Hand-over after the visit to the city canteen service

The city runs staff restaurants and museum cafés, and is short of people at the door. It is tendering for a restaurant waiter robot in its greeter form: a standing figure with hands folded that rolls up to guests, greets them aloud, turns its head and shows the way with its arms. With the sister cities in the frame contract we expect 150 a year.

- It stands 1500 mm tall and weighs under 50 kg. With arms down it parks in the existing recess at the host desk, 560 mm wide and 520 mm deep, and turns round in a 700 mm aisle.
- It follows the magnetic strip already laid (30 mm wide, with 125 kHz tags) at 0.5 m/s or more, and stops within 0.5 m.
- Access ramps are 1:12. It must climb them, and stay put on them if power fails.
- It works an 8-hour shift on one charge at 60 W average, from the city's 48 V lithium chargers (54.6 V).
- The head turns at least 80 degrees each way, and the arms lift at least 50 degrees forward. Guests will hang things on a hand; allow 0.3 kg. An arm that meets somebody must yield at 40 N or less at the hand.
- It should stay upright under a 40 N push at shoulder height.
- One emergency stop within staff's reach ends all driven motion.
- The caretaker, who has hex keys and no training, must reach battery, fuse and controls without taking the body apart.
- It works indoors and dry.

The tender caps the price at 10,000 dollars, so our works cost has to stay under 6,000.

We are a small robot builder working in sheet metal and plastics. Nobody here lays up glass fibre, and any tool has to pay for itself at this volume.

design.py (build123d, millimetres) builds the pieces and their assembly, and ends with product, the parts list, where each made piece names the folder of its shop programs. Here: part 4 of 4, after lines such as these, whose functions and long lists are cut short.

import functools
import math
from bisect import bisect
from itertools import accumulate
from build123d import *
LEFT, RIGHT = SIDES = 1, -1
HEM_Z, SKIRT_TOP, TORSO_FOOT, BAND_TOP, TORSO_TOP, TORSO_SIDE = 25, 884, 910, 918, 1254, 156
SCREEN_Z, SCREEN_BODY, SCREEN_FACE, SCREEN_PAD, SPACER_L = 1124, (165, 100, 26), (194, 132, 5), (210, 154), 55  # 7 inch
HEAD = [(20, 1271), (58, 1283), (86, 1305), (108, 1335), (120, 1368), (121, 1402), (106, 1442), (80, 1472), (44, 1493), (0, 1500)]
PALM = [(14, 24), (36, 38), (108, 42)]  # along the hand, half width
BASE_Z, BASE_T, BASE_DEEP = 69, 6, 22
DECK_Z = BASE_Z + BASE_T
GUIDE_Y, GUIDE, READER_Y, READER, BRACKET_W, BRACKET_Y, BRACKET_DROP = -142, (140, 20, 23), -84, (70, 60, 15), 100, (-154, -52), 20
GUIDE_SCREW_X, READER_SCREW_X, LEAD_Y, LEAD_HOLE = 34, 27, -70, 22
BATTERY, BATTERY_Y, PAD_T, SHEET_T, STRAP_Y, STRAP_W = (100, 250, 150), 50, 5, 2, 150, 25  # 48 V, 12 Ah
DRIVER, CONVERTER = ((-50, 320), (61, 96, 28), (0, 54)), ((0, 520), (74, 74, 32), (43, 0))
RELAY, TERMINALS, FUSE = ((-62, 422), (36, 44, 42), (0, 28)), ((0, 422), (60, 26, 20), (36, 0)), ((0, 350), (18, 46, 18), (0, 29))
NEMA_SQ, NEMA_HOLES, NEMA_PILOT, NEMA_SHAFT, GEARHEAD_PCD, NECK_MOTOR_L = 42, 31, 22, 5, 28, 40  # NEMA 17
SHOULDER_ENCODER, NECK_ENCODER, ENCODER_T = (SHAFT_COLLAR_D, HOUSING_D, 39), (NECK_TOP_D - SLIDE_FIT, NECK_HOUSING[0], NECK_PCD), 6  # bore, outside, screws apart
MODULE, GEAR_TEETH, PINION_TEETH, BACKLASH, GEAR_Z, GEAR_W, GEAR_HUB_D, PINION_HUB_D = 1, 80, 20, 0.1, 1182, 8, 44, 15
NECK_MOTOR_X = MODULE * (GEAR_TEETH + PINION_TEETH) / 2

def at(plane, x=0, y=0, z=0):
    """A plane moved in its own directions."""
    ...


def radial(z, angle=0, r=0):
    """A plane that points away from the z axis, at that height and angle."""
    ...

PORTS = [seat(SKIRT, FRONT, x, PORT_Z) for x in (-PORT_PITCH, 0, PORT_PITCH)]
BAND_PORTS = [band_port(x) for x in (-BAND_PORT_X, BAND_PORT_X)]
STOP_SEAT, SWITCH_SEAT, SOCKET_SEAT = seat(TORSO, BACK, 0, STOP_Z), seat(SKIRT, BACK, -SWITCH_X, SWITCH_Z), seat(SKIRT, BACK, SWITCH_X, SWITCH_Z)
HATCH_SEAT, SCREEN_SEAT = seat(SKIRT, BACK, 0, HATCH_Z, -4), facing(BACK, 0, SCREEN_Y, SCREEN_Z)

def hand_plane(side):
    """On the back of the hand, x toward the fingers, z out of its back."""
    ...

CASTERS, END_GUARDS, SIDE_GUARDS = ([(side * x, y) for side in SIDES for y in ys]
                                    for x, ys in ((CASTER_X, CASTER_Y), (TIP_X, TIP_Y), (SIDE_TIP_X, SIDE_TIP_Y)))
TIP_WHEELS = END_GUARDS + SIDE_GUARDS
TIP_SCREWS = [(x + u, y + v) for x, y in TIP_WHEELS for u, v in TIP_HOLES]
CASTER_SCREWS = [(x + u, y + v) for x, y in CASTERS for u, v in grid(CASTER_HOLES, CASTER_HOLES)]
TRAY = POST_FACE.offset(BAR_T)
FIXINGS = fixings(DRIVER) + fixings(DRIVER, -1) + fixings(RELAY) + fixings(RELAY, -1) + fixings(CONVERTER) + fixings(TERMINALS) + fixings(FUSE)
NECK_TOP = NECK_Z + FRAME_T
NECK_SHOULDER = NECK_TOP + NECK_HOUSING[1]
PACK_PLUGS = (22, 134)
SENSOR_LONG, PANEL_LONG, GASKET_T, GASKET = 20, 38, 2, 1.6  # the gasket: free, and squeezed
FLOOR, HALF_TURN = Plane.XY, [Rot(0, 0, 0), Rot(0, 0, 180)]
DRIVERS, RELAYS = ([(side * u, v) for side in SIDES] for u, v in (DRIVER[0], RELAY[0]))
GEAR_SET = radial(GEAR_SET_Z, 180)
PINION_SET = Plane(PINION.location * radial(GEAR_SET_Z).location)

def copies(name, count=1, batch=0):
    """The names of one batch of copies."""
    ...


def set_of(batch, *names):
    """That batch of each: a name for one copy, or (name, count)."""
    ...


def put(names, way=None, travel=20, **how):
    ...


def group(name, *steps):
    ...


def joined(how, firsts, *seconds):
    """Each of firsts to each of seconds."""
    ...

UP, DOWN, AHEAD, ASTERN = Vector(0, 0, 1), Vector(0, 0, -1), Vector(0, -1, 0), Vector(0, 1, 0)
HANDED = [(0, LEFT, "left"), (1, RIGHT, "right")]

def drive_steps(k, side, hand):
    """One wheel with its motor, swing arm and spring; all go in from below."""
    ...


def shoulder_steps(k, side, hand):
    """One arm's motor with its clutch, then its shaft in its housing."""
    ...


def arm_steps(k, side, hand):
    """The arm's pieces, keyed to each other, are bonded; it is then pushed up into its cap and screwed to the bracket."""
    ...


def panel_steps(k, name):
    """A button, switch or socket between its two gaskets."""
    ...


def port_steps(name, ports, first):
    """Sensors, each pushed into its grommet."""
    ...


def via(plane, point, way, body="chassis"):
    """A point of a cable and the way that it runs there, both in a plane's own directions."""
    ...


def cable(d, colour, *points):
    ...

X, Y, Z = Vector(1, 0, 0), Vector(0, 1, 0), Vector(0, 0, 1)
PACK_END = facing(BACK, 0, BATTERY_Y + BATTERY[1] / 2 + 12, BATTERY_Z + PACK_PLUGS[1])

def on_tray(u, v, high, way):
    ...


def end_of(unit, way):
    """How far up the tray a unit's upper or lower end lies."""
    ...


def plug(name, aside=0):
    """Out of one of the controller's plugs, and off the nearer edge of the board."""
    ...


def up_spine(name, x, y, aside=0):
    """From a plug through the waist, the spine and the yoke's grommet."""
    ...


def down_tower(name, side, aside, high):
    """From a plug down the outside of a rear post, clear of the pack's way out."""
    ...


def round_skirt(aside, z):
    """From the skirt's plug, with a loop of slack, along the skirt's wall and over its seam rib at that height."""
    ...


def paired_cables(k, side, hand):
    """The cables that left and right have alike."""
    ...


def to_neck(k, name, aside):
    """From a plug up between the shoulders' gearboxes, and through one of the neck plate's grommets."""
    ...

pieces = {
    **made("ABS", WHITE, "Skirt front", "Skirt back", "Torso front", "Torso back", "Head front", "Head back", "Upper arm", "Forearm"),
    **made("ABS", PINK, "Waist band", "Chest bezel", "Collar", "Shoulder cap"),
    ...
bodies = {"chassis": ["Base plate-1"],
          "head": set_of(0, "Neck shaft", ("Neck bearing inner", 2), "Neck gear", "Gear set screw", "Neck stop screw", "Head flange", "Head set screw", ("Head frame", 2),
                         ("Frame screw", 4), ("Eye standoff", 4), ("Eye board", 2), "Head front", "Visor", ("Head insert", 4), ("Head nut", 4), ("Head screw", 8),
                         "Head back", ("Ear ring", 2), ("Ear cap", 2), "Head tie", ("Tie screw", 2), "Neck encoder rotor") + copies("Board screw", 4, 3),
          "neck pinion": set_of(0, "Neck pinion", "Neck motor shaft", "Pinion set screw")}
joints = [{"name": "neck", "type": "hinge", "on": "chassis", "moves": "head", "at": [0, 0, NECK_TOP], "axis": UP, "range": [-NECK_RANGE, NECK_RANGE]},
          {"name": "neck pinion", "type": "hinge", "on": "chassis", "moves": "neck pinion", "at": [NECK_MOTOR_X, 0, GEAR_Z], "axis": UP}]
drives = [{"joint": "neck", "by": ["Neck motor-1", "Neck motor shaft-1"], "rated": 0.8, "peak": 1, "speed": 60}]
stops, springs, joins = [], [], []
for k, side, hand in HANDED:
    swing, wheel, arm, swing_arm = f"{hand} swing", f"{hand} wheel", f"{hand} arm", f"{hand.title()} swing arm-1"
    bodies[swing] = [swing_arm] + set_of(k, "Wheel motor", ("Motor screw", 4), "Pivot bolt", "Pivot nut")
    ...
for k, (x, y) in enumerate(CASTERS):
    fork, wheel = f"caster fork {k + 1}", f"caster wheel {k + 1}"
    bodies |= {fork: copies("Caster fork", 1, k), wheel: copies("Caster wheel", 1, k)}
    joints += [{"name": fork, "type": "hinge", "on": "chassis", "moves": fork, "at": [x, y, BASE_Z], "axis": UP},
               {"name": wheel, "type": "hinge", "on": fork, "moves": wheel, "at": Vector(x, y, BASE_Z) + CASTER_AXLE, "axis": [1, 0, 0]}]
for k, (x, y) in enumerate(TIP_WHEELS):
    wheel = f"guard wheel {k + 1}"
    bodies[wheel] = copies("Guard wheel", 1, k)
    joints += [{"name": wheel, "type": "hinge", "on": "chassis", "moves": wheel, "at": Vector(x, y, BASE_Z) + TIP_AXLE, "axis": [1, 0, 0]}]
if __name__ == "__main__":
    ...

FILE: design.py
    joins += (joined("weld", copies("Tower post", 2, 1), *copies("Tray bar", 2)) + joined("weld", "Spine-1", "Waist flange-1", "Shoulder yoke-1")
              + joined("glue", ["Skirt front-1", "Skirt back-1"], "Hem ring-1", "Waist ring-1", *copies("Seam rib", 2), "Waist band-1")
              + joined("glue", "Skirt back-1", "Skirt front-1", "Hatch backing-1") + joined("glue", "Torso front-1", "Chest bezel-1") + joined("glue", copies("Torso rib", 2), "Torso back-1")
              + joined("glue", ["Visor-1", *copies("Ear ring", 2)], "Head front-1") + joined("glue", "Battery pad-1", "Battery tray-1")
              + joined("press", copies("Peg ring", 4), "Chest panel-1", "Chest bezel-1") + joined("press", copies("Speaker insert", 4), "Chest bezel-1")
              + joined("press", copies("Hem insert", 6), "Hem ring-1") + joined("press", copies("Door insert", 6), "Hatch backing-1")
              + joined("press", copies("Head insert", 4), "Head front-1") + joined("press", copies("Head nut", 4), "Head frame-2")
              + joined("press", copies("Eye standoff", 4), "Head frame-1") + joined("press", copies("Tray nut", len(FIXINGS)), "Electronics tray-1")
              + joined("press", set_of(0, ("Neck bearing outer", 2), ("Neck dowel", 2)), "Neck housing-1")
              + joined("glue", set_of(0, ("Neck bearing inner", 2), "Neck encoder rotor"), "Neck shaft-1")
              + [[a, b, "press"] for a, b in zip(set_of(0, ("Ultrasonic ranger", 3), ("Body sensor", 2)), copies("Port grommet", 5))]
              + joined("tie", "Battery strap-1", "Battery-1", "Battery tray-1"))

    face, rear, hatch, over_band = TRAY.z_dir, -TRAY.z_dir, HATCH_SEAT.z_dir, UP * (BAND_TOP - TORSO_FOOT + 1)
    # Set screws, and the screws of the wheels, casters, spring guides, motors and arm brackets, go in with medium thread locker.
    # The arm screws, whose inserts lie in ABS, go in dry and have a nylon patch.
    # For service, the door opens on the battery, every unit on the tray and every plug; the torso's back opens on the upper drives.
    # With its spring guide and pivot bolt out, each wheel drive drops out of the base while the skirt stays on.
    order = [
        put("Base plate-1"), put("Base grommet-1", UP),
        *[put(set_of(k, "Caster plate", "Caster fork", "Caster wheel"), DOWN) for k in range(len(CASTERS))],
        *[put(set_of(k, "Guard fork", "Guard wheel"), DOWN) for k in range(len(TIP_WHEELS))], put(copies("Caster screw", len(CASTER_SCREWS + TIP_SCREWS)), DOWN),
        *[step for each_side in HANDED for step in drive_steps(*each_side)],
        group("floor sensors", put("Sensor bracket-1"), put(["Guide bar-1", "Tag reader-1"], DOWN), put(copies("Sensor screw", 4), UP)),
        put("@floor sensors", DOWN), put(copies("Bracket screw", 4), DOWN),
        group("tower", put("Waist plate-1"), put(copies("Tower post", 4), DOWN), put(copies("Shelf bar", 2), DOWN, 90), put(copies("Tray bar", 2), face),
              put(copies("Tower foot", 2), DOWN)),
        put("@tower", UP, 120), put(copies("Foot screw", 8), UP),
        put("Battery tray-1", path=[UP * 5, ASTERN * 330]), put(copies("Shelf screw", 4), UP), put("Battery pad-1", UP, 60),
        group("electrics", put("Electronics tray-1"), put(copies("Tray nut", len(FIXINGS)), rear),
              put(set_of(0, ("Wheel driver", 2), "Converter", ("Relay", 2), "Terminal block", "Fuse", ("Board standoff", 6)), face), put(copies("Unit screw", len(FIXINGS)), face),
              put(copies("Board screw", 6, 1), rear), put("Controller board-1", face), put(copies("Board screw", 6), face)),
        put("@electrics", face, 40), put(copies("Tray screw", 4), face),

        group("hem", put("Hem ring-1"), put(copies("Hem insert", 6), DOWN)),
        group("backing", put("Hatch backing-1"), put(copies("Door insert", 6), hatch)),
        group("band", put("Waist band-1"), *port_steps("Body sensor", BAND_PORTS, 4)),
        group("skirt", put("Skirt back-1"), put("@backing", -hatch), *panel_steps(1, "Main switch-1"), *panel_steps(2, "Charge socket-1"), put("@hem", AHEAD, 260),
              put("Waist ring-1", AHEAD, 120), put(copies("Seam rib", 2), AHEAD), put("Skirt front-1", AHEAD, 260), *port_steps("Ultrasonic ranger", PORTS, 1), put("@band", UP)),
        put("@skirt", UP, 880), put(copies("Hem screw", 6), DOWN),

        group("upper frame", put("Waist flange-1"), put("Spine-1", UP), put("Shoulder yoke-1", UP)),
        put("@upper frame", UP, 60), put(copies("Waist screw", 3), path=[UP * 70, ASTERN * 200]),
        put(copies("Waist screw", 3, 1), path=[UP * 70, AHEAD * 200]), put("Yoke grommet-1", UP),
        *[step for each_side in HANDED for step in shoulder_steps(*each_side)],
        group("gear", put("Neck gear-1"), put("Neck stop screw-1", UP)),
        group("neck", put("Neck housing-1"), put(copies("Neck dowel", 2), DOWN),
              put(set_of(0, "Neck bearing inner", "Neck bearing outer"), DOWN), put(set_of(1, "Neck bearing inner", "Neck bearing outer"), UP),
              put("Neck plate-1", DOWN), put(copies("Neck grommet", 2), UP),
              put([*copies("Neck housing screw", 4), "Neck stop screw-2"], DOWN), put(["Neck motor-1", "Neck motor shaft-1"], UP, 30),
              put(copies("Neck motor screw", 4), DOWN), put("Neck shaft-1", UP, 80), put("Neck pinion-1", DOWN, 25), put("Pinion set screw-1", PINION_SET.z_dir),
              put("@gear", DOWN, 35), put("Gear set screw-1", GEAR_SET.z_dir), put(["Neck encoder-1", "Neck encoder rotor-1"], UP, 45), put(copies("Encoder screw", 2, 2), UP)),
        put("@neck", UP, 40), put(copies("Neck plate screw", 4) + copies("Spacer", 2, 2), UP),

        group("bezel", put("Chest bezel-1"), put(copies("Speaker insert", 4), ASTERN), put("Speaker-1", ASTERN), put(copies("Speaker screw", 4), ASTERN)),
        group("chest", put("Torso front-1"), put("@bezel", AHEAD, 100)),
        group("panel", put("Chest panel-1"), put(copies("Peg ring", 4), ASTERN, 8)),
        put("@chest", path=[over_band, AHEAD * 120]), put(copies("Bezel screw", 4), AHEAD, 100), put("@panel", AHEAD, 35), put(copies("Spacer", 4), ASTERN),
        group("back", put("Torso back-1"), put(copies("Torso rib", 2), AHEAD), *panel_steps(0, "Stop button-1")),
        put("@back", path=[over_band, ASTERN * 120]), put("Touch screen-1", ASTERN, 40), put(copies("Screen screw", 4), ASTERN),
        *[step for each_side in HANDED for step in arm_steps(*each_side)],

        put("Collar-1", UP, 40), put(copies("Collar screw", 2), UP),
        group("face", put("Head front-1"), put(copies("Head insert", 4), ASTERN), put("Visor-1", ASTERN, 130)),
        group("rear frame", put("Head frame-2"), put(copies("Head nut", 4), AHEAD)),
        *[group(f"{hand} ear", put(copies("Ear ring", 1, k)), put(copies("Ear cap", 1, k), (side, 0, 0))) for k, side, hand in HANDED],
        group("head", put("Head frame-1"), put(copies("Eye standoff", 4), ASTERN, 30), put(copies("Eye board", 2), AHEAD), put(copies("Board screw", 4, 3), AHEAD),
              put("Head tie-1", ASTERN), put("Tie screw-1", AHEAD), put("Head flange-1", DOWN), put(copies("Frame screw", 2), UP), put("@face", AHEAD, 80), put(copies("Head screw", 4), ASTERN),
              put("@rear frame", ASTERN, 40), put("Tie screw-2", ASTERN), put(copies("Frame screw", 2, 1), UP), put("@left ear", ASTERN, 50), put("@right ear", ASTERN, 50),
              put("Head back-1", ASTERN, 80), put(copies("Head screw", 4, 1), ASTERN, 80)),
        put("@head", UP, 90), put("Head set screw-1", ASTERN, 70), put("Scarf-1", in_place="tied"),

        put("Battery-1", path=[UP * 12, ASTERN * 340]), put("Battery strap-1", in_place="tied"), put("Hatch door-1", hatch), put(copies("Door screw", 6), hatch),
    ]

    # Rails, and what hangs on them:
    # 48 V, 15 A: pack, fuse, main switch, terminal block; the pack's minus runs straight to the block. The charge socket has its own lead to the pack.
    # 48 V, switched, 10 A: terminal block, the first poles of both relays in series, both wheel drivers (5 A peak each), whose minus leads return to the block.
    # The first relay closes first and charges the drivers through 47 ohms on the controller, 1.2 A at most; the second then bridges that resistor.
    # The controller reads the pack's voltage and thermistor, and the voltage behind each relay; with a contact welded it does not start.
    # The 48 V leads from pack to drivers and converter are single cores of 2.5 mm2; the speaker's and the stop button's, of 0.5 mm2.
    # 12 V, 10 A: converter to controller, and on through a fuse of 2 A to the screen, guide bar, tag reader, the eyes and the relays' coils.
    # 12 V, switched, 7 A: the relays' second poles feed three stepper drivers (1.5 A a phase without a heat sink) and, through a fuse of 2 A, both wheel brakes (0.3 A each).
    # 5 V, 1 A: the controller's regulator, for its chips, voice module, amplifier and speaker, three encoders, three rangers and two body sensors.
    # The stop button lies in series with both coils, and so cuts all five drives: the wheel brakes then close, and the worms hold the arms.
    # The charger's plug grounds the inhibit pin, which holds both relays off.
    (_, block_v), (relay_u, _), power_u, relay_top = TERMINALS[0], RELAYS[1], PACK_PLUGS[0], SHEET_T + RELAY[1][2]
    relay_side = relay_u - RELAY[1][0] / 2

    cables = [
        cable(4, "red", via(PACK_END, (power_u - 6, 0, 0), Z), via(PACK_END, (power_u - 8, 20, 16), Y), on_tray(0, 290, 24, (0, 2, -1)), on_tray(0, end_of(FUSE, -1), 15, Y)),
        cable(4, "black", via(PACK_END, (power_u + 6, 0, 0), Z), via(PACK_END, (power_u + 2, 20, 16), Y), on_tray(14, 270, 48, (0, 1, -1)), on_tray(14, 330, 14, Y),
              on_tray(14, end_of(TERMINALS, -1), 14, Y)),
        cable(4, "red", on_tray(0, end_of(FUSE, 1), 15, Y), on_tray(24, 390, 22, X), on_tray(76, 390, 22, X), on_tray(94, 410, 22, Y), on_tray(94, 590, 22, Y),
              via(SWITCH_SEAT, (14, -16, -PANEL_LONG - 18), (-1, 1, 0)), via(SWITCH_SEAT, (0, -4, -PANEL_LONG), Z)),
        cable(4, "red", via(SWITCH_SEAT, (0, 4, -PANEL_LONG), -Z), via(SWITCH_SEAT, (16, -6, -PANEL_LONG - 18), (1, -1, 0)), on_tray(94, 596, 16, -Y), on_tray(94, 478, 16, -Y),
              on_tray(76, 458, 16, -X), on_tray(40, 456, 14, -X), on_tray(22, end_of(TERMINALS, 1), 12, -Y)),
        cable(5, "black", via(SOCKET_SEAT, (0, 0, -PANEL_LONG), -Z), via(SOCKET_SEAT, (-16, -14, -PANEL_LONG - 18), (-1, -1, 0)), on_tray(-98, 590, 22, -Y), on_tray(-100, 320, 40, -Y),
              via(PACK_END, (-power_u - 24, 14, 22), (1, -0.7, 0)), via(PACK_END, (-power_u - 5, 0, 0), -Z)),
        cable(3, "grey", *plug("battery", 4), on_tray(-14, 300, 60, -Y), via(PACK_END, (7 - power_u, 20, 16), -Y), via(PACK_END, (7 - power_u, 0, 0), -Z)),
        cable(3, "grey", *plug("battery", -3), on_tray(-21, block_v + 8, SHEET_T + TERMINALS[1][2], -Z)),
        cable(4, "red", on_tray(TERMINALS[1][0] / 2, block_v, 16, X), on_tray(relay_side, block_v, 16, X)),
        cable(6, "red", on_tray(relay_side, block_v - 6, 32, -X), on_tray(-relay_side, block_v - 6, 32, -X)),
        cable(4, "grey", on_tray(-relay_side, block_v, 16, X), on_tray(-TERMINALS[1][0] / 2, block_v, 16, X)),
        cable(4, "red", on_tray(-72, end_of(RELAY, -1), 22, -Y), on_tray(-72, end_of(DRIVER, 1), 22, -Y)),
        cable(4, "red", on_tray(-52, end_of(RELAY, -1), 28, -Y), on_tray(-36, 384, 28, X), on_tray(16, 384, 28, X), on_tray(32, end_of(DRIVER, 1), 24, -Y)),
        *[cable(4, colour, on_tray(u, end_of(TERMINALS, 1), 12, Y), on_tray(u, end_of(CONVERTER, -1), 12, Y)) for colour, u in (("red", 10), ("black", -10))],
        cable(4, "red", *plug("supply"), on_tray(-34, 441, 42, -Z), on_tray(-30, 460, 22, Y), on_tray(-30, end_of(CONVERTER, -1), 22, Y)),
        cable(4, "grey", *plug("relays", -4), on_tray(-relay_u, block_v + 12, relay_top, -Z)),
        cable(4, "grey", *plug("relays", 4), on_tray(-30, block_v + 14, 70, X), on_tray(26, block_v + 12, 70, X), on_tray(relay_side + 6, block_v + 12, relay_top, -Z)),
        *[cable(3, "grey", *round_skirt(3 * k - 7, 380 + 5 * k), *[via(PORTS[1], (-40, 90 + 5 * k, -28), X)] * bool(k), via(port, (0, 24, -SENSOR_LONG - 16), -Y), via(port, (0, 0, -SENSOR_LONG), Z))
          for k, port in enumerate(PORTS)],
        *[cable(3, "grey", *down_tower("floor", RIGHT, x, 37 + x), via(FLOOR, (-45, 66 + x, 128), (3, -1, -1)), via(FLOOR, (x, 0, 108), -Y), via(FLOOR, (x, LEAD_Y + 22, 102), -Y),
                via(FLOOR, (x, LEAD_Y, DECK_Z), -Z), *end)
          for x, end in ((-2, [via(FLOOR, (-2, LEAD_Y, BASE_Z - BRACKET_DROP), -Z)]),
                         (3, [via(FLOOR, (3, LEAD_Y - 13, 61), -Y), via(FLOOR, (0, GUIDE_Y + 12, 62), -Y), via(FLOOR, (0, GUIDE_Y, BASE_Z - BRACKET_DROP), -Z)]))],
        cable(4, "grey", *up_spine("torso", 0, 13, 16), via(FLOOR, (0, 34, 1120), Y), via(SCREEN_SEAT, (0, -4, -SCREEN_BODY[2]), Z)),
        cable(4, "black", *to_neck(0, "steppers", 0), via(FLOOR, (NECK_MOTOR_X, NEMA_SQ / 2, NECK_TOP + 22), -Y)),
        cable(3, "grey", *to_neck(1, "torso", 8.5), via(radial(NECK_SHOULDER + ENCODER_T / 2, 213), (0, 0, NECK_ENCODER[1] / 2), -Z)),
        *[lead for each_side in HANDED for lead in paired_cables(*each_side)],
    ]

    product = {
        "name": "Restaurant waiter robot, greeter version",
        "yearly": 150,
        "pieces": pieces,
        "bodies": bodies,
        "joins": joins,
        "joints": joints,
        "stops": stops,
        "springs": springs,
        "drives": drives,
        "couples": [{"follows": "neck pinion", "drive": "neck", "ratio": -GEAR_TEETH / PINION_TEETH, "between": ["Neck pinion-1", "Neck gear-1"]}],
        "rolls": {"along": AHEAD, "wheels": [[f"{hand} wheel", f"Tyre-{k + 1}"] for k, _, hand in HANDED]
                  + [[f"caster wheel {k + 1}", f"Caster wheel-{k + 1}"] for k in range(len(CASTERS))]},
        "tools": [{"on": f"{hand.title()} hand-1", "at": at(hand_plane(side), PALM[-1][0]).origin, "payload_kg": 0.3} for _, side, hand in HANDED],
        "cables": cables,
        "order": order,
        "show": [{"light": True, "seconds": 0.3}, {"move": {"roll": 600}, "seconds": 1.5}, {"move": {"neck": 45, "right shoulder": 60}, "seconds": 2},
                 {"move": {"neck": -45, "left shoulder": 45}, "seconds": 1.5}, {"move": {"neck": 0, "left shoulder": 0}, "seconds": 1.5},
                 {"move": {"right shoulder": 0}, "seconds": 2}],
        "spec": {"size": [None, None, HEAD[-1][1]], "grams": 40000, "volts": 48, "watts": 60, "run_hours": 8},
    }
